Hand-over note: schools drone league, customer visit

The county education authority runs an after-school racing league and will tender for a 3D-printed racing quadcopter that pupils fly by live video. It wants 100 a year, all alike, so that results depend on the pilot.

**Class and size**
- 180 mm between diagonally opposite motor axes.
- Ready to fly, no more than 350 g.
- With propellers and pack fitted, it must go into a rack slot of 280 x 240 x 100 mm high.
- Schools will reprint broken printed pieces on 200 x 200 mm beds.

**Flying**
- Full thrust of at least three times its weight. Each motor mounting must carry 3.5 N of thrust.
- Heats last two minutes.
- Pupils hit gates. The pack and camera must stay on in a nose-first stop of 30 times gravity.
- Sports halls and dry grass, up to 35 °C.

**What it must work with**
- The league's packs: lithium polymer, three cells, 11.1 V, 850 mAh, 58 x 30 x 22 mm, 70 g, rated 42 A, on XT60 connectors. The craft may draw 400 W in bursts.
- Its goggles: 5.8 GHz analogue video, with circularly polarised aerials. The event licence allows 200 mW, and the course reaches 150 m from the pilots.
- Its 2.4 GHz handsets. The matching receiver is 30 x 17 x 5 mm and runs on 5 V.

**Use and care**
- A marshal must be able to cut the power by hand, without tools and without reaching between the propellers.
- The motors must stop if the radio signal is lost.
- Packs, propellers and the video transmitter must be changeable at the track without soldering.
- It must land upright on a hall floor without scratching it with metal.

The designer's answer:

**What the brief turns into**

At the 350 g limit, three times the weight is 0.35 x 9.81 x 3 = 10.3 N, or 2.6 N a rotor. The mountings are designed for 3.5 N. Bursts of 400 W at 11.1 V mean 36 A, so 9 A a motor. In a stop at 30 g the 70 g pack pulls with 21 N. Two minutes on 80% of one pack allows 0.68 Ah x 60 / 2 = 20 A on average, over half the peak. One pack is therefore enough, and I provide one seat.

**Fitting four discs round a body**

The propeller comes first. By momentum theory, 2.6 N from a 101.6 mm disc needs about 30 W of ideal power; a three-inch disc needs 40 W. A five-inch propeller is 127 mm across, which leaves no useful tip gap on a 180 mm diagonal. I take four inches.

A square layout puts the motors 127 mm apart both ways. The blades would then sweep to 12.8 mm from the centreline, and I need a body 36 mm wide for a 32 mm camera board. So I stretch the layout sideways, to 143 mm across and 109 mm along. The tips clear each other by 109 - 101.6 = 7.4 mm, and the body, in plan, by 71.5 - 50.8 - 18 = 2.7 mm. That second gap is small, but more width would cost tip clearance, since the diagonal is fixed.

Each propeller sits directly on an 1806 outrunner of 2280 rpm/V. That winding gives 4.2 mN m per ampere, so 0.038 N m at 9 A. At 21,000 rpm this is 84 W at the shaft, against the 30 W ideal. Gearing would add mass and gain nothing. The motors come complete, with two ball bearings, in right-hand and left-hand pairs. Each diagonal pair turns alike and against the other pair, so the drag torques cancel.

**Arms that stay stiff, and steel near the floor**

I want an arm tip to move less than 1 mm at 3.5 N, so that the blades and the gyro keep their places. The arm leaves the body 57 mm from the motor axis and is 23 mm wide, like the motor's foot. In 3 mm ABS (2,000 MPa) it would bend 3.5 x 57³ / (3 x 2,000 x 52) = 2.1 mm. At 5 mm it bends about 0.5 mm.

Five millimetres right out to the motors would put the steel motor screws only 0.1 mm above the floor, and add about 4 g. So a 3 mm base plate carries the motors, and a 2 mm lower plate, cemented under it with acetone, ends 14 mm short of each axis. Both are flat, and print deck up without support. The stress is 3.5 x 57 / 96 = 2.1 MPa at the arm root, and 3.5 x 14 / 34.5 = 1.4 MPa where the lower plate ends.

The craft stands on the heads of six nylon screws, 28 x 114.5 mm apart. The steel board screws sit in recesses. The motor screws are 2.1 mm above the floor, but with the nylon heads only 28 mm apart, a lean of about 2° would set steel on it. So a 3 mm printed skid is cemented under each motor. It touches first, at about 1.2°, and keeps the screw heads 0.7 mm inside its pockets, where a key still reaches them.

For 100 a year I print the plates solid, lying flat, so that bending pulls along the strands and not between layers. PLA softens near 60 °C. I estimate 45 K of rise in a motor at full current, so 80 °C on a hot day; ABS softens only near 100 °C.

**The cage, and a pack on top**

A pack slung below would need legs, or would land on its cells. On top it is easy to reach, and the whole craft is 83 mm high.

The camera board sets the cage height: 32 mm with 2.5 mm above and below makes 37 mm. The same height takes the power board, the flight controller 12 mm above it, the receiver on foam, and the video transmitter hanging from the top plate with 3.8 mm to spare.

Six acetal posts carry the top plate. With pack, transmitter and aerial, the lid weighs about 100 g, so a 30 g stop puts 29 N on it, or 4.9 N a post. Held at both ends, each post sees 4.9 x 18.5 / 16 = 5.7 MPa. Upright printed posts would take that across their layers, so I turn and tap them from 5.5 mm hexagon bar.

The pack's loop pad grips a 21 mm wide hook pad on the 1.6 mm top plate, and a 16 mm strap goes round both. The loop pad is 3 mm thick because two screw heads lie under the pack; it leaves 1.6 mm over them.

The camera sits on 6 mm of foam against an upright plate, which is pegged into base and top plate. Two rubber bands tie this plate to the front posts. A rigid mount would pass every gate strike into the lens and board.

**Power, signals and video**

The power board's battery lead rises through a window in the top plate to an XT60 plug lying on the pack, some 45 mm above the blades. Pulling it isolates the craft, so there is no switch to fail. Left loose, it could be thrown between the propellers in a crash, where the blades could cut its live leads and short the pack. So a 10 mm hook-and-loop tie, sewn to the strap, closes round the craft's half. Plug, socket and their share of the leads weigh about 10 g, and pull with 3 N in a 30 g stop. The tie's overlap of 2 cm² holds about 16 N, at the 8 N/cm² that I count on for the pack's pad. The leads run on through the tie at both ends, so the mated plug can't slip out of it. The pack's half is free, to be pulled out by hand. The power board has a 40 A fuse and feeds four 16 A speed controllers, a 5 V regulator and, through a filter, the video gear.

The controllers lie on the arms, mostly in the propellers' air. All four are identical; on the clockwise motors two phase leads cross, which reverses them. Each signal pin-out on the flight controller has a plug of its own size.

A whip aerial would lose half its signal to circularly polarised goggles. I use three copper lobes, each one wavelength long (300 / 5.8 = 52 mm), on a stem behind the body and clear of the pack.

**Building and mending**

The two plates and the four skids are cemented, then the motors, controllers and power board go on. That board's wires are all soldered from above before the flight controller covers it. The camera, posts, bands and lid follow, then the aerial, propellers and pack. The tie closes last, round the mated plug.

At the track, propellers come off with a bar through the nut. For the transmitter, the pack, the aerial and six screws come off. Out of its tie, the 15.6 x 8.1 mm battery plug passes its 18.5 x 12.8 mm window, and the transmitter unplugs and peels off its glued pad.

**Check against the brief**

- Class: 179.8 mm diagonal. Met.
- 100 a year, all alike: each has the same parts; their spread in mass and thrust is to be measured.
- Mass: 303 g with pack, by calculation, against 350 g. Met.
- Rack slot: 245 x 211 x 83 mm over the swept blades and the plug's tie, in 280 x 240 x 100 mm. Met.
- Print bed: the largest piece is 166 x 136 mm, on 200 x 200 mm. Met.
- 3.5 N a mounting: 2.1 MPa at the arm root, against some 30 MPa for printed ABS. Met; even the base plate alone would see only 5.8 MPa there.
- Three times the weight: I expect about 2.75 N a rotor, so 11 N against 3.0 N. To be tested.
- 400 W bursts: 36 A is within the pack's 42 A, the fuse's 40 A and the connector's 60 A peak. The 400 W itself is missed: the motors alone take it all, video and radio add 6 W, and a full pack drives more. The flight controller must cap the throttle. The connector's continuous rating is 30 A.
- League equipment: the pack and the receiver have their seats, the plug is an XT60, and the transmitter gives 200 mW at 5.8 GHz. Met, if the licence leaves out the aerial's gain; the league is to be asked. Whether the aerial's hand of polarisation matches the goggles' is to be tested; if not, the aerial must change.
- Two-minute heats, 150 m of video and motor stop on signal loss: to be tested.
- Pack and camera in a 30 g stop: the pad should hold about 80 N against 21 N, and the camera pulls with 3.4 N. To be tested.
- 35 °C: rests on the estimated motor heating. To be tested. The boards are open, so dry use only. The blades turn 23 mm above the ground, so longer grass needs a starting mat.
- Changes without soldering: the pack and transmitter unplug, and the propellers unscrew. Met.
- Isolation by hand: the pack's half of the plug pulls out above the propellers, and the tie holds the craft's half with 16 N against 3 N in a crash. Not shown yet: unplugging pulls along the tie, where only friction holds. That pull must be measured, and the tie given a stop if the plug slides.
- No metal on the floor: it stands on nylon, and when it leans, a plastic skid touches at 1.2°, before the steel motor screws could at 2°. Met.

Some weak spots stay open. A broken arm means a new base plate, lower plate and skids, since they are cemented, and moving everything on them; the league must say if that suits its schools. The lens stands 6 mm ahead of the plates, open to any pole that comes between the front propellers; the base and top plates must reach past it before release. The aerial must come off before the rear lid screws. The pack has no protection board, so the flight controller warns at low voltage and then brings the throttle down.

design.py (build123d, millimetres) builds the pieces and their assembly, and ends with product, the parts list, where each made piece names the folder of its shop programs. Its other words: bodies: what moves as one, the first standing still; joins: how the copies of a body hold; joints: a tree, each at 0 in the pose drawn; flexible: thin and springy; cables: drawn only; order: each copy with the way it comes from, and how far; show: about six seconds of the product at work; in_place: wound, tied or threaded where it sits; yearly: how many are made in a year; spec: the ratings, loads, sizes and flows of such a product; drives: what moves each axis; tools: tool points with their payload; balances: it walks, flies, swims or balances. Part 1 of 2:

FILE: design.py
"""A printed 180 mm racing quadcopter, flown by live video. The nose points to -y."""

import math

from build123d import *


UP = (Align.CENTER, Align.CENTER, Align.MIN)
DOWN = (Align.CENTER, Align.CENTER, Align.MAX)
SIDES = (-1, 1)

# Frame
MOTOR_X, MOTOR_Y = 71.5, 54.5
ARM_W, ARM_SWEEP, ARM_L = 23, 20, 66
BODY_W, NOSE_Y, TAIL_Y, BODY_R = 36, -70, 53, 4
BASE_T, LOWER_T, TOP_T, BED_CHAMFER = 3, 2, 1.6, 0.3
LOWER_SHORT = 14  # the lower plate ends this far before each motor axis
POST_X, POST_YS, POST_AF, POST_H = 14, (-66, -19, 48.5), 5.5, 37
POST_CHAMFER, POST_TAP, POST_DRILL = 0.4, 9, 11
POSTS = [(side * POST_X, y) for y in POST_YS for side in SIDES]
M2_CLEAR, M3_CLEAR, M3_TAP_DRILL, M5_TAP_DRILL = 2.4, 3.4, 2.5, 4.2
M3_HEAD_D, M3_HEAD_H = 5.6, 2.4  # ISO 7045
WINDOW_W, WINDOW_R = 18.5, 1.5
WINDOWS = [(-63.5, -49.7), (-39.3, -26.5), (34, 50)]  # over the camera, for the battery lead, over the transmitter
RELIEF_D = 7  # room for the shaft's clip under each motor
SKID_T, SKID_POCKET = 3, 5.4  # deeper than a motor screw's head and washer, and wider than both

# Camera, its plate and the bands
PLATE_Y, PLATE_W, PLATE_T, PLATE_SHOULDER, PLATE_NECK = -44.5, 35, 2, 33, 23
PEG_X, PEG_W, PEG_HOLE, TAB_W, TAB_PLAY, NECK_PLAY = 8.5, 1.8, 3, 6, 0.25, 0.4
PLATE_HOLE, NOTCH_DEEP, NOTCH_H = 16, 1.2, 3.6
CAMERA_Z, CAMERA_W, CAMERA_HOLES, CAMERA_FOAM_W, CAMERA_FOAM_T = 18.5, 32, 28, 30, 6
LENS_D, LENS_THREAD, LENS_FRONT, HOLDER_D, HOLDER_W, HOLDER_L = 14, 12, 23, 15, 17, 13  # lens mount M12 x 0.5
LOCK_Z, LOCK_D, LOCK_L, LOCK_BOSS = 10.5, 1.6, 2.5, 1.8  # the screw that locks the focus bears on its tip
LENS_BACK, LUG_H, LUGS = 6, 5, [(0, side * 10) for side in SIDES]
BAND_T, BAND_W = 0.9, 1.7
LOW_BAND, HIGH_BAND = (3.6, 8.5), (17, 27)  # heights at the posts and at the camera plate

# Motor 1806, bought complete and balanced; measured from its foot
FOOT_D, FOOT_T, FOOT_TAPER = 23, 3, 1
FOOT_HOLES = [(span / 2 * math.cos(math.radians(a)), span / 2 * math.sin(math.radians(a))) for span, a in ((16, 45), (12, 135), (16, 225), (12, 315))]  # M2, standard 12 and 16 mm pairs
VENT_R, VENT_W, VENT_ARC, EXIT_W, EXIT_R = 7.4, 3.4, 20, 5, 8  # air vents and lead exit in the foot
TUBE_D, TUBE_H, SHOULDER_D = 8, 12.5, 9.4  # bearing tube
BEARING_D, BEARING_SUNK, SHAFT_D, SHAFT_PLAY = 6, 0.3, 3, 0.05
SHAFT_END, CLIP_D, CLIP_T = -1.5, 4.5, 0.5  # the clip under the foot takes the thrust
WASHER_D, WASHER_T = 5, 0.3  # ISO 7089 M2, spreads each motor screw's load on the printed arm
STATOR_D, STATOR_H, STATOR_Z, TEETH = 18, 6, 5, 12
YOKE_D, TOOTH_W, SHOE_T, SLOT_MOUTH, COIL_RISE = 10.4, 1.5, 0.7, 1.1, 1.2
POLES, AIR_GAP, MAGNET_T, MAGNET_H, MAGNET_GAP = 14, 0.25, 1.4, 6.5, 0.9  # north and south in turn
BELL_D, RING_Z, RING_H, SPIGOT_H, LEAD_IN = 23, 3.5, 9, 1.5, 0.3
RING_BORE = STATOR_D + 2 * (AIR_GAP + MAGNET_T)
RING_TOP = RING_Z + RING_H
BELL_RECESS, BELL_CEILING = 19.4, 12.8
BELL_EDGE, BELL_CROWN, BELL_ROUND = 13.8, 15.2, 1
SEAT_D, SEAT_Z, STUD_D, STUD_L, STUD_PITCH = 11, 16.5, 5, 12.5, 0.8  # standard M5 propeller seat
STUD_PLAIN, STUD_RELIEF_D, STUD_RELIEF_W, STUD_CHAMFER = 3.5, 3.9, 2, 0.6
SPOKES, OPENING_R, OPENING_W, OPENING_ARC = 4, 7.7, 3.6, 44

# Propeller 4045 and bullet nut
PROP_D, HUB_D, HUB_H = 101.6, 13, 6.5
BLADE = [(8.8, 3.3, 33, 1.9), (10.5, 3.9, 32, 1.6), (11.7, 4.4, 30.5, 1.3), (12.2, 4.8, 28, 1.1), (11.9, 5, 24, 0.9), (10.6, 4.9, 19.5, 0.7)]  # root to tip: chord, lead, angle, thickness; 114 pitch
BLADE_ROOT, BLADE_TOP, CAMBER = 4.5, 5.4, 0.07
NUT_D, NUT_H, NUT_STRAIGHT, NUT_TIP, FLANGE_D, FLANGE_T, FLANGE_TOP = 8.2, 13.3, 2.5, 1, 10.5, 0.6, 1.2
NUT_TAP, NUT_DRILL, TOMMY_D, TOMMY_Z = 7.2, 8.5, 1.6, 7.3

# Speed controllers and lead wraps, measured inward from the motor axis
ESC_AT, ESC_L, ESC_W, ESC_H, ESC_COVER_L, ESC_TAIL, SLEEVE_T, TAPE_T = 46, 26, 12, 4.2, 21, 2, 0.2, 1
ESC_BOARD_Z, ESC_BOARD_T, SPREADER_T = 1.3, 1, 0.4
ESC_PLUS, ESC_MINUS = -4, 4  # its supply pads across the arm, alike on all four: plus is on the right, looking toward the motor
WRAP_AT, WRAP_L, WRAP_W, WRAP_H = 24, 11, 14, 6.2

# Board stack
POWER_BOARD, FLIGHT_BOARD, BOARD_T, BOARD_R, BOARD_HOLE = (20, 75), (22, 42), 1.6, 2, 2.2  # the power board's heavy pads stand out at both ends of the flight controller
STACK_Y, STACK_PITCH, SPACER_H, STANDOFF_H, HEAD_RECESS = 6, (14, 36), 3, 12, 4.6  # the screws lie beyond the ends of the receiver
FLIGHT_HOLES = [(sx * STACK_PITCH[0] / 2, sy * STACK_PITCH[1] / 2) for sy in SIDES for sx in SIDES]
STACK = [(x, STACK_Y + y) for x, y in FLIGHT_HOLES]
POWER_TOP = SPACER_H + BOARD_T
FLIGHT_Z = POWER_TOP + STANDOFF_H
BATTERY_PAD, ESC_PAD_X, ESC_PAD_YS = (2.9, -23.6), 5.9, (31, 35.2)  # solder pads of the power board; each pair faces its speed controller's plus and minus
EDGE_PAD_X, SENSE_PAD_Y, REGULATOR_PAD_YS, VIDEO_PAD_YS = 8.3, 0.8, (3.6, 6.4), (15.6, 18.6)
WIRE_HOLES = {"Battery": ([(side * BATTERY_PAD[0], BATTERY_PAD[1]) for side in SIDES], 2.3, (0, -2.2)),  # plus, minus; drill; the pad's tail, on which the wire lies
              **{f"Speed controller {k + 1}": ([(side * ESC_PAD_X, end * y) for y in ESC_PAD_YS[::side * end]], 1.2, (side * 2, 0)) for k, (side, end) in enumerate(((-1, 1), (-1, -1), (1, 1), (1, -1)))},
              "Regulator": ([(EDGE_PAD_X, y) for y in REGULATOR_PAD_YS], 0.7, (0, 0)), "Video": ([(EDGE_PAD_X, y) for y in VIDEO_PAD_YS], 0.9, (0, 0)), "Sense": ([(EDGE_PAD_X, SENSE_PAD_Y)], 0.7, (0, 0))}
SOCKET_PITCH, SOCKET_L, SOCKET_H, PLUG_H, PLUG_OUT, PLUG_GRIP = 1, 4.3, 2.9, 1.9, 2, 0.04  # JST SH
SOCKETS = {"front": (0, -18.2, 0), "rear": (0, 18.2, 180), "radio": (-8.2, 9.5, 270), "power": (-8.2, 0.5, 270)}  # on the flight controller: x, y, turn
THROTTLE_WAYS, RADIO_WAYS, POWER_WAYS = 4, 3, 5  # each pin-out has a plug of its own size, so that no lead fits where it does harm
USB, USB_MOUTH, USB_AT = (7.5, 5, 2.5), (6.9, 3.5, 1.85), (9.1, 0, 90)  # USB Micro-B, facing out of the right side
REGULATOR, REGULATOR_AT = (4, 15, 7), (13.5, 13.5)
RECEIVER, RECEIVER_AT, RECEIVER_FOAM = (17, 30, 5), (9.3, STACK_Y), (9, 20, 1)

# Video transmitter, antenna and pads
PAD_W, TOP_PAD_Y, UNDER_PAD_Y, PAD_T = 21, (-24, 31), (22, 51.5), 1
VTX, VTX_Y, SMA_Z, SMA_D, SMA_L = (20, 30, 8), 32, 31.4, 6.35, 6  # SMA socket, 1/4-36
VIDEO_PLUG, VIDEO_PLUG_IN, VIDEO_PITCH = (7.8, 6.9, 4.5), 4.5, 2  # JST PH, 3 ways: plus, ground, video
VIDEO_SOCKETS = {"supply": (VTX[0] / 2, -7, 90), "camera": (0, -VTX[1] / 2, 0)}  # on the transmitter: x, y, turn
ANTENNA_Y, ANTENNA_Z, COAX_D, PIN_D = 60, 47, 3.6, 0.9  # semi-rigid cable RG402
WIRE_D, LOBE_LEGS, LOBE_REACH = 1.3, (11.1, 12.6), 15.5  # each lobe is 52 of wire, one wave at 5.8 GHz
LOBE_KNEE, LOBE_KNEE_R, LOBE_ARC, LOBE_ARC_R = 89, 1.5, 90, 15
LOBE_TILT, LOBE_RISE, LOBE_TURNS = 32, 12, (-11, 109, 229)

# Flight pack on the top pad, its strap, and the plug on its free lead
PACK, PACK_Y, PACK_EDGE = (30, 58, 22), 5, 2
PACK_PAD = (PAD_W, 50, 3)  # padded loop tape: it grips the top pad, and keeps the pack off the screw heads
STRAP_W, STRAP_T = 16, 1
TIE_W, TIE_IN = 10, 1  # the plug's tie, as thick as the strap, and its distance from the plug's mouth
XT60, XT60_PINS, XT60_KEY, XT60_WALL = (15.6, 8.1), 7.2, 2.6, 1  # XT60
XT60_L, XT60_NOSE, XT60_TAIL, CUP_D, CUP_H, SLEEVE_D, SLEEVE_H = 16, 7.5, 8, 4.4, 4, 5.2, 10
PLUG_Y = 8  # mated in the open, on top of the pack
PACK_Z = POST_H + TOP_T + PAD_T + PACK_PAD[2]
PLUG_Z = PACK_Z + PACK[2] + 2 * STRAP_T + XT60[1] / 2  # on the strap and the tie

DECK = M3_HEAD_H + LOWER_T + BASE_T  # the base plate's upper face above the floor; the craft stands on its six nylon screw heads

# Rotors: side, end, hand (1 turns anticlockwise from above), blade angle, bell angle
ROTORS = [(-1, 1, -1, 66, 55), (-1, -1, 1, -5, 25), (1, 1, 1, -4, 0), (1, -1, -1, -60, 75)]


def arm(side, end):
    """A motor's axis on the deck, with x pointing outward along its arm."""
    return Location((side * MOTOR_X, end * MOTOR_Y, 0), (0, 0, 90 - side * 90 + side * end * ARM_SWEEP))


ARMS = [arm(side, end) for side, end, *_ in ROTORS]


def lathe_profile(points):
    """A closed half section (radius, height) for revolving about z."""
    with BuildSketch(Plane.XZ) as section:
        Polygon(*points, align=None)
    return section.sketch


def drill_point(d):
    return d / 2 / math.tan(math.radians(59))


def body_outline():
    with BuildSketch() as outline:
        with Locations((0, (NOSE_Y + TAIL_Y) / 2)):
            RectangleRounded(BODY_W, TAIL_Y - NOSE_Y, BODY_R)
    return outline.sketch


def make_base_plate():
    with BuildPart() as plate:
        with BuildSketch():
            add(body_outline())
            with Locations(*ARMS):
                Circle(ARM_W / 2)
                Rectangle(ARM_L, ARM_W, align=(Align.MAX, Align.CENTER))
        extrude(amount=BASE_T)
        chamfer(plate.edges().group_by(Axis.Z)[0], BED_CHAMFER)
        with BuildSketch():
            with Locations(*POSTS):
                Circle(M3_CLEAR / 2)
            with Locations(*ARMS):
                Circle(RELIEF_D / 2)
                with Locations(*FOOT_HOLES):
                    Circle(M2_CLEAR / 2)
            with Locations(*STACK):
                Circle(M2_CLEAR / 2)
            with Locations(*[(side * PEG_X, PLATE_Y) for side in SIDES]):
                Rectangle(TAB_W + 2 * TAB_PLAY, PLATE_T + 2 * TAB_PLAY)  # for the camera plate's tabs
        extrude(amount=BASE_T, mode=Mode.SUBTRACT)
    return plate.part


def make_lower_plate():
    with BuildPart() as plate:
        with BuildSketch():
            add(body_outline())
            with Locations(*ARMS), Locations((-LOWER_SHORT, 0)):
                Rectangle(ARM_L - LOWER_SHORT, ARM_W, align=(Align.MAX, Align.CENTER))
        extrude(amount=LOWER_T)
        chamfer(plate.edges().group_by(Axis.Z)[0], BED_CHAMFER)
        with BuildSketch():
            with Locations(*POSTS):
                Circle(M3_CLEAR / 2)
            with Locations(*STACK):
                Circle(HEAD_RECESS / 2)  # keeps the steel screw heads off the ground
        extrude(amount=LOWER_T, mode=Mode.SUBTRACT)
    return plate.part


def make_motor_skid():
    """Lies under a motor, and keeps its steel screw heads off the ground."""
    with BuildPart() as skid:
        with BuildSketch():
            Circle(ARM_W / 2)
            with Locations(*FOOT_HOLES):
                Circle(SKID_POCKET / 2, mode=Mode.SUBTRACT)
        extrude(amount=SKID_T)
    return skid.part


def make_top_plate():
    with BuildPart() as plate:
        extrude(body_outline(), amount=TOP_T)
        chamfer(plate.edges().group_by(Axis.Z)[0], BED_CHAMFER)
        with BuildSketch():
            for front, rear in WINDOWS:
                with Locations((0, (front + rear) / 2)):
                    RectangleRounded(WINDOW_W, rear - front, WINDOW_R)
            with Locations(*POSTS):
                Circle(M3_CLEAR / 2)
            with Locations(*[(side * PEG_X, PLATE_Y) for side in SIDES]):
                Circle(PEG_HOLE / 2)
        extrude(amount=TOP_T, mode=Mode.SUBTRACT)
    return plate.part


def make_camera_plate():
    """Lies flat as it is printed: y is its height above the deck."""
    with BuildPart() as plate:
        with BuildSketch() as outline:
            Rectangle(PLATE_W, PLATE_SHOULDER, align=(Align.CENTER, Align.MIN))
            fillet(outline.vertices(), 1)
            Rectangle(PLATE_NECK, POST_H - NECK_PLAY, align=(Align.CENTER, Align.MIN))
            with Locations(*[(side * PEG_X, 0) for side in SIDES]):
                Rectangle(TAB_W, BASE_T - TAB_PLAY, align=(Align.CENTER, Align.MAX))
                with Locations((0, POST_H - NECK_PLAY)):
                    Rectangle(PEG_W, TOP_T + NECK_PLAY - TAB_PLAY, align=(Align.CENTER, Align.MIN))
            with Locations(*[(side * PLATE_W / 2, band[1]) for side in SIDES for band in (LOW_BAND, HIGH_BAND)]):
                Rectangle(2 * NOTCH_DEEP, NOTCH_H, mode=Mode.SUBTRACT)
            with Locations((0, CAMERA_Z)):
                Circle(PLATE_HOLE / 2, mode=Mode.SUBTRACT)  # for the camera's lead
        extrude(amount=PLATE_T)
    return plate.part


def make_post():
    corner = POST_AF / math.sqrt(3)
    with BuildPart() as post:
        with BuildSketch():
            RegularPolygon(corner, 6)
        extrude(amount=POST_H)
        land, run = corner - POST_CHAMFER, POST_CHAMFER + 0.5
        revolve(lathe_profile([(0, 0), (land, 0), (land + run, run), (land + run, POST_H - run), (land, POST_H), (0, POST_H)]), Axis.Z, mode=Mode.INTERSECT)
        hole = [(0, 0), (1.5, 0), (1.5, POST_TAP), (M3_TAP_DRILL / 2, POST_TAP), (M3_TAP_DRILL / 2, POST_DRILL), (0, POST_DRILL + drill_point(M3_TAP_DRILL))]
        revolve(lathe_profile(hole), Axis.Z, mode=Mode.SUBTRACT)
        revolve(lathe_profile([(r, POST_H - z) for r, z in hole]), Axis.Z, mode=Mode.SUBTRACT)
    return post.part


def make_motor_base():
    foot, tube, seat, bore = FOOT_D / 2, TUBE_D / 2, BEARING_D / 2, (SHAFT_D + SHAFT_PLAY) / 2
    with BuildPart() as base:
        revolve(lathe_profile([
            (seat, 0), (foot - FOOT_TAPER, 0), (foot, 2 * FOOT_TAPER), (foot, FOOT_T), (SHOULDER_D / 2, FOOT_T), (SHOULDER_D / 2, STATOR_Z),
            (tube, STATOR_Z), (tube, TUBE_H - LEAD_IN), (tube - LEAD_IN, TUBE_H), (bore, TUBE_H), (bore, BEARING_SUNK), (seat, BEARING_SUNK)]), Axis.Z)
        with BuildSketch():
            for turn in (-90, 0, 90):
                SlotArc(Edge.make_circle(VENT_R, start_angle=turn - VENT_ARC / 2, end_angle=turn + VENT_ARC / 2), VENT_W)
            SlotCenterPoint((-FOOT_D / 2, 0), (-EXIT_R, 0), EXIT_W)
            with Locations(*FOOT_HOLES):
                Circle(1)
        extrude(amount=FOOT_T, mode=Mode.SUBTRACT)
    return base.part


def make_stator_stack():
    with BuildPart() as stack:
        with BuildSketch():
            Circle(STATOR_D / 2)
            Circle(STATOR_D / 2 - SHOE_T, mode=Mode.SUBTRACT)
            with PolarLocations(STATOR_D / 2, TEETH, 180 / TEETH):
                Rectangle(3 * SHOE_T, SLOT_MOUTH, mode=Mode.SUBTRACT)
            with PolarLocations(0, TEETH):
                Rectangle((STATOR_D - SHOE_T) / 2, TOOTH_W, align=(Align.MIN, Align.CENTER))
            Circle(YOKE_D / 2)
            Circle(TUBE_D / 2, mode=Mode.SUBTRACT)
        extrude(amount=STATOR_H)
    return stack.part


def make_winding():
    """Twelve coils in three phases, tied together by their cross-overs under the stack."""
    inner, outer = YOKE_D / 2 + 0.2, STATOR_D / 2 - SHOE_T - 0.3
    with BuildPart() as coil:
        for r in (inner, outer):
            with BuildSketch(Plane.YZ.offset(r)), Locations((0, STATOR_H / 2)):
                RectangleRounded(2 * r * math.tan(math.pi / TEETH) - 0.3, STATOR_H + 2 * COIL_RISE, r / 7)
        loft()
        Box(STATOR_D, TOOTH_W, STATOR_H, align=(Align.MIN, Align.CENTER, Align.MIN), mode=Mode.SUBTRACT)
    with BuildPart() as winding:
        with PolarLocations(0, TEETH):
            add(coil.part)
        with BuildSketch(Plane.XY.offset(-0.2)):
            Circle(inner + 1)
            Circle(inner - 0.3, mode=Mode.SUBTRACT)
        extrude(amount=-0.7)
    return winding.part


def make_rotor_ring():
    """The steel ring with its magnets."""
    with BuildPart() as ring:
        add(make_sleeve(BELL_D, RING_BORE, RING_H))
        with BuildSketch(Plane.XY.offset(RING_H - SPIGOT_H)):
            Circle(RING_BORE / 2)
            Circle(STATOR_D / 2 + AIR_GAP, mode=Mode.SUBTRACT)
            with PolarLocations(RING_BORE / 2, POLES):
                Rectangle(3 * MAGNET_T, MAGNET_GAP, mode=Mode.SUBTRACT)
        extrude(amount=-MAGNET_H)
    return ring.part


def make_bell_cover():
    """With its shaft and clip, measured from the motor's foot. The stud is threaded right-hand or left-hand."""
    rim, spigot, stud, shaft, clip = BELL_D / 2, RING_BORE / 2, STUD_D / 2, SHAFT_D / 2, CLIP_D / 2
    bottom, relief, top = RING_TOP - SPIGOT_H, SEAT_Z + STUD_PLAIN, SEAT_Z + STUD_L
    with BuildPart() as cover:
        with BuildSketch(Plane.XZ) as section:
            Polygon((0, SHAFT_END), (shaft, SHAFT_END), (shaft, -CLIP_T), (clip, -CLIP_T), (clip, 0), (shaft, 0), (shaft, BELL_CEILING),
                    (BELL_RECESS / 2, BELL_CEILING), (BELL_RECESS / 2, bottom), (spigot - LEAD_IN, bottom), (spigot, bottom + LEAD_IN), (spigot, RING_TOP), (rim, RING_TOP), (rim, BELL_EDGE),
                    (SEAT_D / 2, BELL_CROWN), (SEAT_D / 2, SEAT_Z), (stud, SEAT_Z), (stud, relief), (STUD_RELIEF_D / 2, relief),
                    (STUD_RELIEF_D / 2, relief + STUD_RELIEF_W), (stud, relief + STUD_RELIEF_W), (stud, top - STUD_CHAMFER),
                    (stud - STUD_CHAMFER, top), (0, top), align=None)
            fillet(section.vertices().group_by(Axis.X)[-1].sort_by(Axis.Y)[-1], BELL_ROUND)
        revolve(axis=Axis.Z)
        with BuildSketch(Plane.XY.offset(BELL_CEILING)):
            for k in range(SPOKES):
                turn = k * 360 / SPOKES
                SlotArc(Edge.make_circle(OPENING_R, start_angle=turn - OPENING_ARC / 2, end_angle=turn + OPENING_ARC / 2), OPENING_W)
        extrude(amount=SEAT_Z - BELL_CEILING, mode=Mode.SUBTRACT)
    return cover.part


def make_sleeve(outside, bore, height):
    """Rings, washers, spacers and heat-shrink sleeves."""
    with BuildPart() as sleeve:
        with BuildSketch():
            Circle(outside / 2)
            Circle(bore / 2, mode=Mode.SUBTRACT)
        extrude(amount=height)
    return sleeve.part


def blade_section(radius, chord, lead, degrees, thickness):
    """A cambered aerofoil at its pitch angle, leading toward +y."""
    angle = math.radians(degrees)
    nose, back, lift = Vector(radius, lead, BLADE_TOP), Vector(0, -math.cos(angle), -math.sin(angle)), Vector(0, -math.sin(angle), math.cos(angle))

    def point(s, face):
        half = 1.3 * thickness * math.sqrt(s) * (1 - s) + 0.15 * s
        return nose + back * (s * chord) + lift * (4 * CAMBER * chord * s * (1 - s) + face * half)

    stations = (0.03, 0.12, 0.3, 0.55, 0.8, 1)
    points = [point(s, 1) for s in reversed(stations)] + [nose] + [point(s, -1) for s in stations]
    return Face(Wire([Edge.make_spline(points, parameters=list(range(len(points)))), Edge.make_line(points[-1], points[0])]))


def make_propeller(hand):
    with BuildPart() as blade:
        loft([blade_section(BLADE_ROOT + k * (PROP_D / 2 - BLADE_ROOT) / (len(BLADE) - 1), *row) for k, row in enumerate(BLADE)])
    with BuildPart() as propeller:
        Cylinder(HUB_D / 2, HUB_H, align=UP)
        chamfer(propeller.edges().filter_by(GeomType.CIRCLE), 0.2)
        with PolarLocations(0, 2):
            add(blade.part if hand > 0 else blade.part.mirror(Plane.XZ))
        Cylinder(PROP_D / 2, 4 * HUB_H, mode=Mode.INTERSECT)
        Hole(STUD_D / 2 + 0.03)
    return propeller.part


def make_bullet_nut():
    """Threaded right-hand or left-hand; a tommy bar in the cross hole tightens it."""
    with BuildPart() as nut:
        with BuildSketch(Plane.XZ):
            with BuildLine():
                Polyline((NUT_TIP / 2, NUT_H), (0, NUT_H), (0, NUT_DRILL + drill_point(M5_TAP_DRILL)), (M5_TAP_DRILL / 2, NUT_DRILL), (M5_TAP_DRILL / 2, NUT_TAP),
                         (STUD_D / 2, NUT_TAP), (STUD_D / 2, 0), (FLANGE_D / 2, 0), (FLANGE_D / 2, FLANGE_T), (NUT_D / 2, FLANGE_TOP), (NUT_D / 2, NUT_STRAIGHT))
                TangentArc((NUT_D / 2, NUT_STRAIGHT), (NUT_TIP / 2, NUT_H), tangent=(0, 1))
            make_face()
        revolve(axis=Axis.Z)
        with Locations((0, 0, TOMMY_Z)):
            Cylinder(TOMMY_D / 2, FLANGE_D, rotation=(0, 90, 0), mode=Mode.SUBTRACT)
    return nut.part


def make_pad(width, length, thickness):
    """Foam tape, foam pads and hook-and-loop tape."""
    with BuildPart() as pad:
        with BuildSketch():
            RectangleRounded(width, length, 1)
        extrude(amount=thickness)
    return pad.part


def make_controller_tape():
    return make_pad(ESC_COVER_L - 1, ESC_W - 1, TAPE_T)


def make_top_pad():
    return make_pad(PAD_W, TOP_PAD_Y[1] - TOP_PAD_Y[0], PAD_T)


def make_transmitter_pad():
    return make_pad(PAD_W, UNDER_PAD_Y[1] - UNDER_PAD_Y[0], PAD_T)


def make_pack_pad():
    return make_pad(*PACK_PAD)


def make_receiver_foam():
    return make_pad(*RECEIVER_FOAM)


def make_camera_foam():
    with BuildPart() as foam:
        add(make_pad(CAMERA_FOAM_W, CAMERA_FOAM_W, CAMERA_FOAM_T))
        with BuildSketch():
            Circle(PLATE_HOLE / 2)
            SlotCenterPoint((0, 0), LUGS[1], 5)  # room for the lens holder's screws
        extrude(amount=CAMERA_FOAM_T, mode=Mode.SUBTRACT)
    return foam.part


def make_esc_board():
    """Six transistors on top, processor and capacitors below; the phase pads are at +x."""
    top = ESC_BOARD_Z + ESC_BOARD_T
    with BuildPart() as esc:
        with Locations((ESC_L / 2 - ESC_COVER_L / 2 - ESC_TAIL, 0, ESC_BOARD_Z)):
            Box(ESC_L, ESC_W, ESC_BOARD_T, align=UP)
        with Locations((3, 0, top)), GridLocations(5, 3.8, 2, 3):
            Box(3.3, 3.3, ESC_H - SLEEVE_T - SPREADER_T - top, align=UP)
        with Locations((-6, 0, top)), GridLocations(1, 3.6, 1, 3):
            Box(3.2, 2.5, ESC_H - SLEEVE_T - SPREADER_T - top, align=UP)
        with Locations((0, 0, SLEEVE_T)), GridLocations(10, 1, 2, 1):
            Box(7, 7, ESC_BOARD_Z - SLEEVE_T, align=UP)
    return esc.part


def make_esc_spreader():
    return make_pad(ESC_COVER_L, ESC_W - 0.4, SPREADER_T)


def make_esc_sleeve():
    with BuildPart() as sleeve:
        with BuildSketch(Plane.YZ), Locations((0, ESC_H / 2)):
            RectangleRounded(ESC_W + 2 * SLEEVE_T, ESC_H, 2 * SLEEVE_T)
            RectangleRounded(ESC_W, ESC_H - 2 * SLEEVE_T, SLEEVE_T, mode=Mode.SUBTRACT)
        extrude(amount=ESC_COVER_L / 2, both=True)
    return sleeve.part


def make_lead_wrap():
    with BuildPart() as wrap:
        Box(WRAP_L, WRAP_W, WRAP_H, align=UP)
        fillet(wrap.edges().filter_by(Axis.Z), WRAP_L / 2 - 1)
        fillet(wrap.faces().filter_by(Axis.Z).edges(), WRAP_H / 2 - 0.5)
        with BuildSketch(Plane.YZ), Locations((0, WRAP_H / 2 - 0.2)):
            SlotOverall(WRAP_W - 5, 2.8)
        extrude(amount=WRAP_L, both=True, mode=Mode.SUBTRACT)
    return wrap.part


def make_board(size, holes):
    with BuildPart() as board:
        with BuildSketch():
            RectangleRounded(*size, BOARD_R)
            with Locations(*holes):
                Circle(BOARD_HOLE / 2, mode=Mode.SUBTRACT)
        extrude(amount=BOARD_T)
    return board.part


def make_power_board():
    with BuildPart() as board:
        add(make_board(POWER_BOARD, STACK))
        for places, drill, _ in WIRE_HOLES.values():
            with Locations(*places):
                Hole(drill / 2)
    return board.part


def make_flight_controller():
    return make_board(FLIGHT_BOARD, FLIGHT_HOLES)


def make_usb_socket():
    """Its mouth faces -y."""
    with BuildPart() as socket:
        Box(*USB, align=UP)
        chamfer(socket.edges().filter_by(Axis.Y).group_by(Axis.Z)[0], 0.8)
        with BuildSketch(Plane.XZ.offset(USB[1] / 2)) as mouth, Locations((0, USB[2] / 2)):
            Rectangle(USB_MOUTH[0], USB_MOUTH[2])
            chamfer(mouth.vertices().group_by(Axis.Y)[0], 0.7)
            with Locations((0, 0.3)):
                Rectangle(5, 0.6, mode=Mode.SUBTRACT)  # the tongue with the contacts
        extrude(amount=-USB_MOUTH[1], mode=Mode.SUBTRACT)
    return socket.part


def make_socket(ways):
    """Its mouth faces -y."""
    with BuildPart() as socket:
        Box((ways + 2) * SOCKET_PITCH, SOCKET_L, SOCKET_H, align=UP)
        with Locations((0, -1, SOCKET_H / 2)):
            Box((ways + 1) * SOCKET_PITCH, SOCKET_L, PLUG_H, mode=Mode.SUBTRACT)
    return socket.part


def make_signal_plug(ways):
    """Measured as it sits in its socket."""
    with BuildPart() as plug:
        with Locations((0, SOCKET_L / 2 - 1, SOCKET_H / 2)):
            Box((ways + 1) * SOCKET_PITCH + PLUG_GRIP, SOCKET_L - 1, PLUG_H, align=(Align.CENTER, Align.MAX, Align.CENTER))
        with Locations((0, -SOCKET_L / 2, SOCKET_H / 2)):
            Box((ways + 2) * SOCKET_PITCH, PLUG_OUT, PLUG_H + 0.6, align=(Align.CENTER, Align.MAX, Align.CENTER))
    return plug.part


def make_module(size, edge):
    """A sleeved or foil-wrapped unit: regulator, receiver, pack."""
    with BuildPart() as module:
        Box(*size, align=UP)
        fillet(module.edges(), edge)
    return module.part


VIDEO_PORTS = {name: Location((x, y, -VTX[2] / 2), (0, 0, turn)) for name, (x, y, turn) in VIDEO_SOCKETS.items()}


def make_video_plug():
    """Measured from its socket's mouth, which faces -y."""
    width, length, height = VIDEO_PLUG
    with BuildPart() as plug:
        Box(width - 1 + PLUG_GRIP, VIDEO_PLUG_IN, height, align=(Align.CENTER, Align.MIN, Align.CENTER))
        Box(width, length - VIDEO_PLUG_IN, height, align=(Align.CENTER, Align.MAX, Align.CENTER))
    return plug.part


def make_transmitter():
    """Hangs from z = 0."""
    with BuildPart() as vtx:
        Box(*VTX, align=DOWN)
        fillet(vtx.edges().filter_by(Axis.Y), 0.6)
        with Locations((0, VTX[1] / 2, SMA_Z - POST_H + PAD_T)):
            Cylinder(SMA_D / 2, SMA_L, rotation=(-90, 0, 0), align=UP)
        with Locations(*VIDEO_PORTS.values()):
            Box(VIDEO_PLUG[0] - 1, 2 * VIDEO_PLUG_IN, VIDEO_PLUG[2], mode=Mode.SUBTRACT)
    return vtx.part


def make_antenna_stem():
    """SMA elbow plug and semi-rigid cable, whose inner conductor is bared at the top."""
    reach, hub = ANTENNA_Y - VTX_Y - VTX[1] / 2, ANTENNA_Z - SMA_Z
    with BuildPart() as stem:
        Box(6.4, 6.4, 6.4)
        with BuildSketch(Plane.XZ.offset(3.2)):
            RegularPolygon(4, 6, major_radius=False)
        extrude(amount=reach - 3.2 - 1.5)
        with BuildSketch(Plane.XZ.offset(reach - SMA_L)):
            Circle(SMA_D / 2)
        extrude(amount=SMA_L, mode=Mode.SUBTRACT)
        Cylinder(COAX_D / 2, hub, align=UP)
        Cylinder(PIN_D / 2, hub + 4, align=UP)
    return stem.part


def lobe_path():
    """A leg, an arc and a leg, flat in xy; the arc's crown lies on the x axis."""
    with BuildLine():
        crown = JernArc((LOBE_REACH, 0), (0, -1), LOBE_ARC_R, -LOBE_ARC / 2)
        corner = JernArc(crown @ 1, crown % 1, LOBE_KNEE_R, -LOBE_KNEE)
    with BuildLine() as path:
        leg = Line(corner @ 1 + (corner % 1) * LOBE_LEGS[0], corner @ 1)
        knee = JernArc(leg @ 1, leg % 1, LOBE_KNEE_R, LOBE_KNEE)
        crown = JernArc(knee @ 1, knee % 1, LOBE_ARC_R, LOBE_ARC)
        knee = JernArc(crown @ 1, crown % 1, LOBE_KNEE_R, LOBE_KNEE)
        Line(knee @ 1, knee @ 1 + (knee % 1) * LOBE_LEGS[1])
    return path.wire()


def make_antenna_lobe():
    path = lobe_path()
    with BuildPart() as lobe:
        with BuildSketch(Plane(path @ 0, z_dir=path % 0)):
            Circle(WIRE_D / 2)
        sweep(path=path)
    return lobe.part


LOBES = [Rot(0, 0, turn) * Rot(0, -LOBE_RISE, 0) * Rot(90 - LOBE_TILT, 0, 0) for turn in LOBE_TURNS]


def make_antenna_hub():
    """Hot glue over the soldered joints."""
    with BuildPart() as hub:
        with BuildSketch(Plane.XZ):
            with BuildLine():
                skin = Spline((2.6, -8), (4.6, -4), (3.7, 0), (3.1, 3), (0, 5.3), tangents=((1, 2), (-1, 0)))
                Polyline(skin @ 1, (0, (skin @ 0).Y), skin @ 0)
            make_face()
        revolve(axis=Axis.Z)
        for place in LOBES:
            add(place * make_antenna_lobe(), mode=Mode.SUBTRACT)
        with Locations((0, 0, SMA_Z - ANTENNA_Z)):
            add(make_antenna_stem(), mode=Mode.SUBTRACT)
    return hub.part


def make_camera_board():
    """Looks along +z; its socket is on the back."""
    with BuildPart() as board:
        with BuildSketch():
            RectangleRounded(CAMERA_W, CAMERA_W, 1)
            with Locations(*GridLocations(CAMERA_HOLES, CAMERA_HOLES, 2, 2), *LUGS):
                Circle(BOARD_HOLE / 2, mode=Mode.SUBTRACT)
        extrude(amount=BOARD_T)
        Box(7, 4, 4, align=DOWN)
        with Locations((0, 0, BOARD_T)):
            Box(8, 8, 1.2, align=UP)  # image sensor
            with GridLocations(24, 5, 2, 4):
                Box(3.2, 1.6, 1.2, align=UP)
    return board.part


def make_lens_holder():
    with BuildPart() as holder:
        Box(HOLDER_W, HOLDER_W, LUG_H, align=UP)
        with BuildSketch():
            SlotCenterPoint((0, 0), LUGS[1], 4.5)
        extrude(amount=LUG_H)
        Cylinder(HOLDER_D / 2, HOLDER_L, align=UP)
        with Locations((0, 0, LOCK_Z)):
            Cylinder(LOCK_D + 0.2, LENS_THREAD / 2 + LOCK_BOSS, rotation=(-90, 0, 0), align=UP)
            Cylinder(LOCK_D / 2, LENS_THREAD / 2 + LOCK_BOSS, rotation=(-90, 0, 0), align=UP, mode=Mode.SUBTRACT)
        Hole(LENS_THREAD / 2)
        with Locations(*LUGS):
            Cylinder(1, LUG_H, align=UP, mode=Mode.SUBTRACT)
    return holder.part


def make_lens():
    r, thread = LENS_D / 2, LENS_THREAD / 2
    with BuildPart() as lens:
        revolve(lathe_profile([(0, LENS_BACK), (thread, LENS_BACK), (thread, LENS_FRONT - 5), (r, LENS_FRONT - 4.5), (r, LENS_FRONT - 0.4), (r - 0.4, LENS_FRONT),
                               (r - 1.2, LENS_FRONT), (r - 2.4, LENS_FRONT - 1), (0, LENS_FRONT - 1)]), Axis.Z)
        with BuildSketch(Plane.XZ):
            with BuildLine():
                glass = TangentArc((0, LENS_FRONT - 0.2), (r - 2.8, LENS_FRONT - 1), tangent=(1, 0))
                Polyline(glass @ 1, (0, LENS_FRONT - 1), glass @ 0)
            make_face()
        revolve(axis=Axis.Z)
    return lens.part


def make_band(front, rear, dip=0.0):
    """Stretched round the front posts and through the camera plate's notches; dip takes it under the lens."""
    post_y, corner, notch = POST_YS[0], POST_AF / math.sqrt(3), PLATE_W / 2 - NOTCH_DEEP
    half = [(POST_X, post_y - corner), (POST_X + POST_AF / 2, post_y - corner / 2), (POST_X + POST_AF / 2, post_y + corner / 2), (notch, PLATE_Y + PLATE_T / 2)]
    bend, w = post_y - corner / 2, BAND_W / 2
    with BuildPart() as band:
        with BuildSketch():
            inside = Polygon(*half, *[(-x, y) for x, y in reversed(half)], align=None)
            offset(amount=BAND_T)
            add(inside, mode=Mode.SUBTRACT)
        extrude(amount=POST_H)
        line = [(NOSE_Y - 2, front), (bend, front), (PLATE_Y, rear), (PLATE_Y + 4, rear)]
        with BuildSketch(Plane.YZ):
            Polygon(*[(y, z - w) for y, z in line], *[(y, z + w) for y, z in reversed(line)], align=None)
        extrude(amount=BODY_W, both=True, mode=Mode.INTERSECT)
        if dip:
            with Locations((0, post_y - corner, 0)):
                Box(2 * POST_X, 4 * BAND_T, POST_H, align=UP, mode=Mode.SUBTRACT)
            with BuildSketch(Plane.XZ.offset(corner - post_y)):
                with BuildLine():
                    Spline((-POST_X, front), (-dip * 0.8, CAMERA_Z - dip * 0.6), (0, CAMERA_Z - dip), (dip * 0.8, CAMERA_Z - dip * 0.6), (POST_X, front), tangents=((1, 0), (1, 0)))
                trace(line_width=BAND_W)
            extrude(amount=BAND_T)
    return band.part


def xt60_outline(inset=0.0, grip=0.0):
    """Two cut corners, on the minus side, key it."""
    with BuildSketch() as outline:
        Rectangle(XT60[0] - 2 * inset + grip, XT60[1] - 2 * inset)
        chamfer(outline.vertices().group_by(Axis.X)[-1], XT60_KEY - inset / 2)
    return outline.sketch


def make_battery_plug():
    """Its mouth lies on z = 0."""
    with BuildPart() as plug:
        extrude(xt60_outline(), amount=XT60_L)
        extrude(xt60_outline(XT60_WALL), amount=XT60_NOSE, mode=Mode.SUBTRACT)
        with Locations((0, 0, XT60_L)), GridLocations(XT60_PINS, 1, 2, 1):
            Cylinder(CUP_D / 2, CUP_H, align=UP)  # the soldered joints
    return plug.part


def make_battery_socket():
    """Measured as it sits in the plug; it comes on the pack's leads."""
    with BuildPart() as socket:
        extrude(xt60_outline(), amount=-XT60_TAIL)
        extrude(xt60_outline(XT60_WALL, PLUG_GRIP), amount=XT60_NOSE)
        with Locations((0, 0, -XT60_TAIL)), GridLocations(XT60_PINS, 1, 2, 1):
            Cylinder(SLEEVE_D / 2, CUP_H, align=DOWN)  # the sleeved joints
    return socket.part


def make_strap():
    """Round the top plate and the pack; z = 0 is the deck."""
    with BuildPart() as strap:
        with BuildSketch(Plane.XZ):
            with Locations((0, PACK_Z + PACK[2] / 2)):
                RectangleRounded(PACK[0], PACK[2], PACK_EDGE)
            half = [(BODY_W / 2, POST_H), (BODY_W / 2, POST_H + TOP_T), (PACK[0] / 2, PACK_Z + PACK[2] - PACK_EDGE)]
            Polygon(*half, *[(-x, z) for x, z in reversed(half)], align=None)
            offset(amount=STRAP_T)
            Polygon(*half, *[(-x, z) for x, z in reversed(half)], align=None, mode=Mode.SUBTRACT)
            with Locations((0, PACK_Z + PACK[2] / 2)):
                RectangleRounded(PACK[0], PACK[2], PACK_EDGE, mode=Mode.SUBTRACT)
        extrude(amount=STRAP_W / 2, both=True)
    return strap.part


def make_plug_tie():
    """Closed round the battery plug."""
    with BuildPart() as tie:
        extrude(xt60_outline(-STRAP_T), amount=TIE_W)
        extrude(xt60_outline(), amount=TIE_W, mode=Mode.SUBTRACT)
    return tie.part


def make_standoff():
    with BuildPart() as standoff:
        with BuildSketch():
            RegularPolygon(2, 6, major_radius=False, rotation=30)
            Circle(1, mode=Mode.SUBTRACT)
        extrude(amount=STANDOFF_H)
    return standoff.part


def make_screw(d, length, head_d, head_h, crown, key=0.0):
    """The head bears on z = 0; key is a hexagon socket, else it has a cross recess."""
    with BuildPart() as screw:
        Cylinder(head_d / 2, head_h, align=UP)
        fillet(screw.edges().group_by(Axis.Z)[-1], crown)
        Cylinder(d / 2, length, align=DOWN)
        chamfer(screw.edges().group_by(Axis.Z)[0], 0.12 * d)
        with BuildSketch(Plane.XY.offset(head_h)):
            if key:
                RegularPolygon(key / 2, 6, major_radius=False)
            else:
                Rectangle(0.9 * d, 0.22 * d)
                Rectangle(0.22 * d, 0.9 * d)
        extrude(amount=-0.55 * head_h, mode=Mode.SUBTRACT)
    return screw.part


def on_deck(x=0.0, y=0.0, z=0.0, turn=(0, 0, 0)):
    return Location((x, y, DECK + z), turn)


OVER = (180, 0, 0)
MOTORS = [on_deck() * place for place in ARMS]
BELLS = [on_deck(side * MOTOR_X, end * MOTOR_Y, 0, (0, 0, bell)) for side, end, _, _, bell in ROTORS]
PROPS = [on_deck(side * MOTOR_X, end * MOTOR_Y, SEAT_Z, (0, 0, blade)) for side, end, _, blade, _ in ROTORS]
RIGHT_HAND = [k for k, rotor in enumerate(ROTORS) if rotor[2] > 0]
LEFT_HAND = [k for k, rotor in enumerate(ROTORS) if rotor[2] < 0]
ESCS = [motor * Pos(-ESC_AT, 0, TAPE_T) for motor in MOTORS]
FLIGHT = on_deck(0, STACK_Y, FLIGHT_Z + BOARD_T, (0, 180, 0))  # its parts face down
PORTS = {name: FLIGHT * Location((x, y, BOARD_T), (0, 0, turn)) for name, (x, y, turn) in SOCKETS.items()}
CAMERA = on_deck(0, PLATE_Y - PLATE_T / 2 - CAMERA_FOAM_T, CAMERA_Z, (90, 0, 0))
RECEIVER_Z = FLIGHT_Z + BOARD_T + RECEIVER_FOAM[2]
TRANSMITTER = on_deck(0, VTX_Y, POST_H - PAD_T)
PLUG = on_deck(0, PLUG_Y, PLUG_Z, (90, 0, 0))

if __name__ == "__main__":
    post, motor_base, stack, winding = make_post(), make_motor_base(), make_stator_stack(), make_winding()
    ring, cover, nut = make_rotor_ring(), make_bell_cover(), make_bullet_nut()
    right_prop, left_prop, lobe = make_propeller(1), make_propeller(-1), make_antenna_lobe()
    tape, esc, spreader, esc_sleeve, wrap = make_controller_tape(), make_esc_board(), make_esc_spreader(), make_esc_sleeve(), make_lead_wrap()
    spacer, standoff, socket, signal_plug = make_sleeve(4, 2.2, SPACER_H), make_standoff(), make_socket(THROTTLE_WAYS), make_signal_plug(THROTTLE_WAYS)
    video_plug, plug_sleeve = make_video_plug(), make_sleeve(SLEEVE_D, CUP_D, SLEEVE_H)
    top_screw, bottom_screw = make_screw(3, 8, M3_HEAD_D, M3_HEAD_H, 1.4), make_screw(3, 12, M3_HEAD_D, M3_HEAD_H, 1.4)
    motor_screw, stack_screw, board_screw = make_screw(2, 6, 3.8, 2, 0.2, key=1.5), make_screw(2, 12, 4, 1.6, 0.9), make_screw(2, 6, 4, 1.6, 0.9)
    washer, skid = make_sleeve(WASHER_D, 2.2, WASHER_T), make_motor_skid()
    assembly = Compound(children=[
        on_deck(z=-BASE_T) * make_base_plate(),  # Base plate-1
        on_deck(z=-BASE_T - LOWER_T) * make_lower_plate(),  # Lower plate-1
        *[motor * Pos(0, 0, -BASE_T - SKID_T) * skid for motor in MOTORS],  # Motor skid
        on_deck(z=POST_H) * make_top_plate(),  # Top plate-1
        *[on_deck(x, y, 0, (0, 0, 30)) * post for x, y in POSTS],  # Post
        *[on_deck(x, y, POST_H + TOP_T) * top_screw for x, y in POSTS],  # Top screw
        *[on_deck(x, y, -BASE_T - LOWER_T, OVER) * bottom_screw for x, y in POSTS],  # Bottom screw
        *[motor * motor_base for motor in MOTORS],  # Motor base
        *[motor * Location((x, y, -BASE_T), OVER) * washer for motor in MOTORS for x, y in FOOT_HOLES],  # Motor washer
        *[motor * Location((x, y, -BASE_T - WASHER_T), OVER) * motor_screw for motor in MOTORS for x, y in FOOT_HOLES],  # Motor screw
        *[motor * Pos(0, 0, STATOR_Z) * stack for motor in MOTORS],  # Stator stack
        *[motor * Pos(0, 0, STATOR_Z) * winding for motor in MOTORS],  # Stator winding
        *[bell * Pos(0, 0, RING_Z) * ring for bell in BELLS],  # Rotor ring
        *[BELLS[k] * cover for k in RIGHT_HAND],  # Right-hand bell cover
        *[BELLS[k] * cover for k in LEFT_HAND],  # Left-hand bell cover
        *[PROPS[k] * right_prop for k in RIGHT_HAND],  # Anticlockwise propeller
        *[PROPS[k] * left_prop for k in LEFT_HAND],  # Clockwise propeller
        *[BELLS[k] * Location((0, 0, SEAT_Z + HUB_H), (0, 0, 90)) * nut for k in RIGHT_HAND],  # Right-hand bullet nut
        *[BELLS[k] * Location((0, 0, SEAT_Z + HUB_H), (0, 0, 90)) * nut for k in LEFT_HAND],  # Left-hand bullet nut
        *[place * Pos(0, 0, -TAPE_T) * tape for place in ESCS],  # Controller tape
        *[place * esc for place in ESCS],  # Speed controller
        *[place * Pos(0, 0, ESC_H - SLEEVE_T - SPREADER_T) * spreader for place in ESCS],  # Controller heat spreader
        *[place * esc_sleeve for place in ESCS],  # Controller sleeve
        *[motor * Pos(-WRAP_AT, 0, 0) * wrap for motor in MOTORS],  # Lead wrap
        *[on_deck(x, y, -BASE_T, OVER) * stack_screw for x, y in STACK],  # Stack screw
        *[on_deck(x, y) * spacer for x, y in STACK],  # Spacer
        on_deck(z=SPACER_H) * make_power_board(),  # Power board-1
        *[on_deck(x, y, POWER_TOP) * standoff for x, y in STACK],  # Standoff
        FLIGHT * make_flight_controller(),  # Flight controller-1
        *[on_deck(x, y, FLIGHT_Z + BOARD_T) * board_screw for x, y in STACK],  # Board screw
        *[PORTS[name] * socket for name in ("front", "rear")],  # Signal socket
        *[PORTS[name] * signal_plug for name in ("front", "rear")],  # Signal plug
        PORTS["radio"] * make_socket(RADIO_WAYS),  # Radio socket-1
        PORTS["radio"] * make_signal_plug(RADIO_WAYS),  # Radio plug-1
        PORTS["power"] * make_socket(POWER_WAYS),  # Power socket-1
        PORTS["power"] * make_signal_plug(POWER_WAYS),  # Power plug-1
        FLIGHT * Location((*USB_AT[:2], BOARD_T), (0, 0, USB_AT[2])) * make_usb_socket(),  # USB socket-1
        on_deck(*REGULATOR_AT) * make_module(REGULATOR, 0.6),  # Voltage regulator-1
        on_deck((FLIGHT_BOARD[0] - RECEIVER_FOAM[0]) / 2, STACK_Y, FLIGHT_Z + BOARD_T) * make_receiver_foam(),  # Receiver foam-1
        on_deck(*RECEIVER_AT, RECEIVER_Z) * make_module(RECEIVER, 0.8),  # Radio receiver-1
        on_deck(0, PLATE_Y + PLATE_T / 2, 0, (90, 0, 0)) * make_camera_plate(),  # Camera plate-1
        CAMERA * Pos(0, 0, -CAMERA_FOAM_T) * make_camera_foam(),  # Camera foam-1
        CAMERA * make_camera_board(),  # Camera board-1
        CAMERA * Pos(0, 0, BOARD_T) * make_lens_holder(),  # Lens holder-1
        CAMERA * Pos(0, 0, BOARD_T) * make_lens(),  # Camera lens-1
        *[CAMERA * Location((x, y, 0), OVER) * board_screw for x, y in LUGS],  # Holder screw
        CAMERA * Location((0, LENS_THREAD / 2 + LOCK_L, BOARD_T + LOCK_Z), (-90, 0, 0)) * make_screw(LOCK_D, LOCK_L, 3.2, 1.3, 0.7),  # Focus screw-1
        on_deck() * make_band(*LOW_BAND),  # Lower rubber band-1
        on_deck() * make_band(*HIGH_BAND, dip=(LENS_THREAD + BAND_W) / 2),  # Upper rubber band-1
        on_deck(0, sum(TOP_PAD_Y) / 2, POST_H + TOP_T) * make_top_pad(),  # Top pad-1
        on_deck(0, sum(UNDER_PAD_Y) / 2, POST_H - PAD_T) * make_transmitter_pad(),  # Transmitter pad-1
        TRANSMITTER * make_transmitter(),  # Video transmitter-1
        *[TRANSMITTER * port * video_plug for port in VIDEO_PORTS.values()],  # Video plug
        on_deck(0, ANTENNA_Y, SMA_Z) * make_antenna_stem(),  # Antenna stem-1
        *[on_deck(0, ANTENNA_Y, ANTENNA_Z) * place * lobe for place in LOBES],  # Antenna lobe
        on_deck(0, ANTENNA_Y, ANTENNA_Z) * make_antenna_hub(),  # Antenna potting-1
        PLUG * make_battery_plug(),  # Battery plug-1
        PLUG * make_battery_socket(),  # Battery socket-1
        PLUG * Pos(-XT60_PINS / 2, 0, XT60_L) * plug_sleeve,  # Plus sleeve-1
        PLUG * Pos(XT60_PINS / 2, 0, XT60_L) * plug_sleeve,  # Minus sleeve-1
        on_deck(0, PACK_Y, PACK_Z - PACK_PAD[2]) * make_pack_pad(),  # Pack pad-1
        on_deck(0, PACK_Y, PACK_Z) * make_module(PACK, PACK_EDGE),  # Battery pack-1
        on_deck(0, PACK_Y) * make_strap(),  # Battery strap-1
        PLUG * Pos(0, 0, TIE_IN) * make_plug_tie(),  # Plug tie-1
    ])


def lead(d, finish, points, start=None, end=None):
    """A wire through points measured from the deck; start and end are its directions there."""
    points = [Vector(p) + Vector(0, 0, DECK) for p in points]
    runs = [(b - a).normalized() for a, b in zip(points, points[1:])]
    ways = [Vector(start or runs[0]), *(a + b for a, b in zip(runs, runs[1:])), Vector(end or runs[-1])]
    rounded = lambda v: [round(c, 3) for c in v]
    return {"d": d, "finish": finish, "through": [["frame", rounded(p), rounded(w.normalized())] for p, w in zip(points, ways)]}


def on_arm(place, inward, across, z):
    return tuple((place * Pos(-inward, across, z)).position)


def at_plug(name, way, out=0.0):
    """Where a wire leaves a signal plug, or a point so far out from there."""
    return tuple((PORTS[name] * Pos(way * SOCKET_PITCH, -SOCKET_L / 2 - PLUG_OUT - out, SOCKET_H / 2)).position - Vector(0, 0, DECK))


def at_video_plug(name, way):
    return tuple((TRANSMITTER * VIDEO_PORTS[name] * Pos(way * VIDEO_PITCH, VIDEO_PLUG_IN - VIDEO_PLUG[1], 0)).position - Vector(0, 0, DECK))

RED, BLACK, YELLOW, BROWN, ORANGE, BLUE = (f"{colour} plastic" for colour in ("#b8322c", "#161616", "#d8c23c", "#5e3428", "#e8702c", "#3c4f8c"))
ESC_TOP, ESC_IN = TAPE_T + ESC_BOARD_Z + ESC_BOARD_T, ESC_AT + ESC_COVER_L / 2 + ESC_TAIL - 1
ESC_OUT = ESC_IN - ESC_L + 3
PHASE_D, POWER_D, SIGNAL_D, MAIN_D, PACK_LEAD_D, THIN_D = 1.4, 1.8, 1.3, 3.6, 3, 0.8  # 22, 20, twisted 30, 14, 16 and 28 AWG


def arm_leads(place, side, end, hand):
    """One speed controller's three phases, its supply and its throttle pair."""
    inward, along = tuple(Vector(on_arm(place, 1, 0, 0)) - place.position), (0, -end, 0)
    ends = (-1, 0, 1) if hand > 0 else (-1, 1, 0)  # two phases of each clockwise motor cross inside the lead wrap, which reverses it
    wrapped = lambda k, to: [(WRAP_AT + 3, 2.6 * k, 2.9)] if k == to else [(WRAP_AT - 1, 0.7 + 0.6 * k, 2.9 + (to - k) * PHASE_D / 2), (WRAP_AT + 4, 2.8 * to, 3.1 + (to - k) * 0.3)]
    phase = lambda k, to: [(6.6, 1.5 * k, STATOR_Z - COIL_RISE - 0.5), (11, 1.5 * k, 1.7), (WRAP_AT - 5, 1.6 * k, 2.4), *wrapped(k, to),
                           (ESC_OUT - 2, 3.9 * to, ESC_TOP + PHASE_D / 2), (ESC_OUT, 4 * to, ESC_TOP + PHASE_D / 2)]
    pad = lambda y: (side * ESC_PAD_X, end * y, POWER_TOP + POWER_D / 2)
    tail = lambda across, d: on_arm(place, ESC_IN, across, ESC_TOP + d / 2)
    at = lambda x, y, z: (side * x, end * y, z)
    plus, minus = ([at(12.4, 30.2, 5.3), pad(ESC_PAD_YS[0])], [at(11, 36.2, 5.4), pad(ESC_PAD_YS[1])])[::side * end]
    if end < 0:
        signal, port, way = [at(13.2, 33.2, 5.6), at(10, 29.8, 9.2), at(6.6, 24, 13.6)], "front", -side
    else:
        signal, port, way = [at(13.2, 33.4, 5.6), at(9.4, 33.6, 9.8), at(4.4, 33, 14.2)], "rear", side
    return [*[lead(PHASE_D, BLACK, [on_arm(place, *point) for point in phase(k, to)]) for k, to in zip((-1, 0, 1), ends)],
            lead(POWER_D, RED, [tail(ESC_PLUS, POWER_D), *plus], start=inward, end=(-side, 0, 0)),
            lead(POWER_D, BLACK, [tail(ESC_MINUS, POWER_D), *minus], start=inward, end=(-side, 0, 0)),
            lead(SIGNAL_D, BLACK, [tail(0, SIGNAL_D), *signal, at_plug(port, 1.5 * way)], start=inward, end=along)]


PIN_XS = [side * XT60_PINS / 2 for side in SIDES]
PLUG_FRONT, SOCKET_REAR, PACK_REAR = PLUG_Y - XT60_L - CUP_H, PLUG_Y + XT60_TAIL + CUP_H, PACK_Y + PACK[1] / 2
CAMERA_BACK = PLATE_Y - PLATE_T / 2 - CAMERA_FOAM_T + 4
REGULATOR_FRONT, RECEIVER_REAR = REGULATOR_AT[1] - REGULATOR[1] / 2, RECEIVER_AT[1] + RECEIVER[1] / 2

# Soldered wires end on their pads; the bared tips that hook into the holes are left off
# Rails:
#   11.1 V (12.6 full), 24 A rated, 36 A peak: pack (42 A), XT60 plug (30 A, 60 A peak), 14 AWG leads, 40 A fuse and 330 uF on the power board.
#   The plug is the isolator, and is tied to the strap on top of the pack, 45 above the blades; disarming or a lost signal stops the motors.
#   The flight controller reads the pack's voltage by the sense wire, sounds its buzzer below 3.5 V a cell and brings the throttle down below 3.3; a hard cut-off would drop the craft.
#   11.1 V, 9 A peak, four times: power board, 20 AWG pair, 16 A speed controller, three 22 AWG phases, motor. The controllers brake, and sense the rotor from its free phase.
#   10.6 V filtered, 0.3 A: 1 A fuse, 1 ohm, 100 uH and 330 uF on the power board, plug, video transmitter; on to the camera in the three-wire lead that brings the video back.
#   5 V, 0.5 A: 1 A fuse on the power board, regulator, the flight controller's 5-way power socket; on from its 3-way radio socket to the receiver, in the lead that brings the radio's pulses back.
#   On the bench the USB socket feeds this rail through a diode, with the pack off and the speed controllers dead. A TVS array behind the socket guards its data pair.
#   3.3 V, 0.1 A: made on the flight controller for its processor and gyro. Four twisted pairs take the throttle pulses from its 4-way front and rear sockets to the speed controllers.
CABLES = [
    *[wire for place, (side, end, hand, *_) in zip(ARMS, ROTORS) for wire in arm_leads(place, side, end, hand)],
    # the battery lead rises through the window and arches over to its plug
    *[lead(MAIN_D, ORANGE, [(side * BATTERY_PAD[0], BATTERY_PAD[1], POWER_TOP + MAIN_D / 2), (side * 2.4, -32.4, 10), (side * 2, -36, 18.8), (side * 2, -36.2, POST_H), (side * 2.4, -36.2, 53),
                            (side * 3.1, -31.3, 66.6), (x, PLUG_Y - XT60_L - SLEEVE_H, PLUG_Z), (x, PLUG_FRONT, PLUG_Z)], start=(0, -1, 0), end=(0, 1, 0)) for side, x in zip(SIDES, PIN_XS)],
    # the pack's own leads, from its rear end to its socket
    *[lead(PACK_LEAD_D, colour, [(x + 6, PACK_REAR, 51), (x + 5.4, 40.4, 54.2), (x + 4.6, 42.6, 61), (x + 3.4, 39.6, 68.8), (x + 1.8, 32, PLUG_Z), (x, SOCKET_REAR, PLUG_Z)], start=(0, 1, 0.1), end=(0, -1, 0))
      for x, colour in zip(PIN_XS, (RED, BLACK))],
    # regulator, in and out
    lead(THIN_D, RED, [(EDGE_PAD_X, REGULATOR_PAD_YS[0], POWER_TOP + THIN_D / 2), (11.2, 1.6, 5.4), (12, -3, 5.4), (13.8, -6.4, 3.6), (15.6, -4.2, 1.6), (15, 1.4, 1.4), (14.5, REGULATOR_FRONT, 1.6)], start=(1, -0.2, 0.1), end=(0, 1, 0)),
    lead(THIN_D, BLACK, [(EDGE_PAD_X, REGULATOR_PAD_YS[1], POWER_TOP + THIN_D / 2), (11.8, 3.8, 5.2), (13.2, -0.6, 4.4), (12.4, -4, 2.4), (11.2, -1.2, 0.9), (12.4, REGULATOR_FRONT, 1.6)], start=(1, -0.5, 0.1), end=(0, 1, 0)),
    *[lead(THIN_D, colour, [(14.6, REGULATOR_FRONT, 5.2 - 0.7 * way), (15 + 0.6 * way, -1 - 0.7 * way, 6.4 - 0.6 * way), (16 + 0.7 * way, -3.4 - 0.8 * way, 11), (17.6 + 0.6 * way, 0.6, 14.8), (16.6 + 0.5 * way, 5.6 + 0.6 * way, 15.2), at_plug("power", -(1 + way) / 2)], start=(0, -1, 0), end=(-1, 0, 0))
      for way, colour in ((-1, BLUE), (1, YELLOW))],
    # the pack's voltage, to the flight controller
    lead(THIN_D, BROWN, [(EDGE_PAD_X, SENSE_PAD_Y, POWER_TOP + THIN_D / 2), (9.4, -0.6, 8.6), (12.2, -1.2, 12), (15, 0.8, 14.2), (14.8, 3.6, 15), at_plug("power", 2)], start=(0.2, -0.5, 1), end=(-1, 0, 0)),
    # video transmitter's supply: plus and ground lie as in the camera's plug, so that it does no harm in that socket
    *[lead(1.5, colour, [(EDGE_PAD_X, y, POWER_TOP + 0.75), (12.4, y + 2, 8.6), (18, 21 + 2.2 * k, 11.6), (21.4, 23 + 2.2 * k, 19.5), (19.4, 24 + 2.2 * k, 28.5), at_video_plug("supply", k - 1)], start=(0.7, 0.3, 1), end=(-1, 0, 0))
      for k, (y, colour) in enumerate(zip(VIDEO_PAD_YS, (RED, BROWN)))],
    # receiver's lead and aerial
    *[lead(THIN_D, colour, [(10.5 + 1.2 * way, RECEIVER_REAR, RECEIVER_Z + 2.5), (11.4 + way, 27 - 0.6 * way, 22 - 0.9 * way), (15.2, 29.6 - 1.2 * way, 20.4 - 1.1 * way), (18.4 - 0.4 * way, 25.4, 18.4 - 1.2 * way), (18.2 - 0.9 * way, 18 + 0.4 * way, 16 - 0.6 * way), at_plug("radio", -way)], start=(0, 1, 0), end=(-1, 0, 0))
      for way, colour in ((-1, BROWN), (0, RED), (1, ORANGE))],
    lead(THIN_D, BLACK, [(3, RECEIVER_REAR, RECEIVER_Z + 2.5), (-3, 31, 22), (-8, 46, 22)], start=(0, 1, 0)),
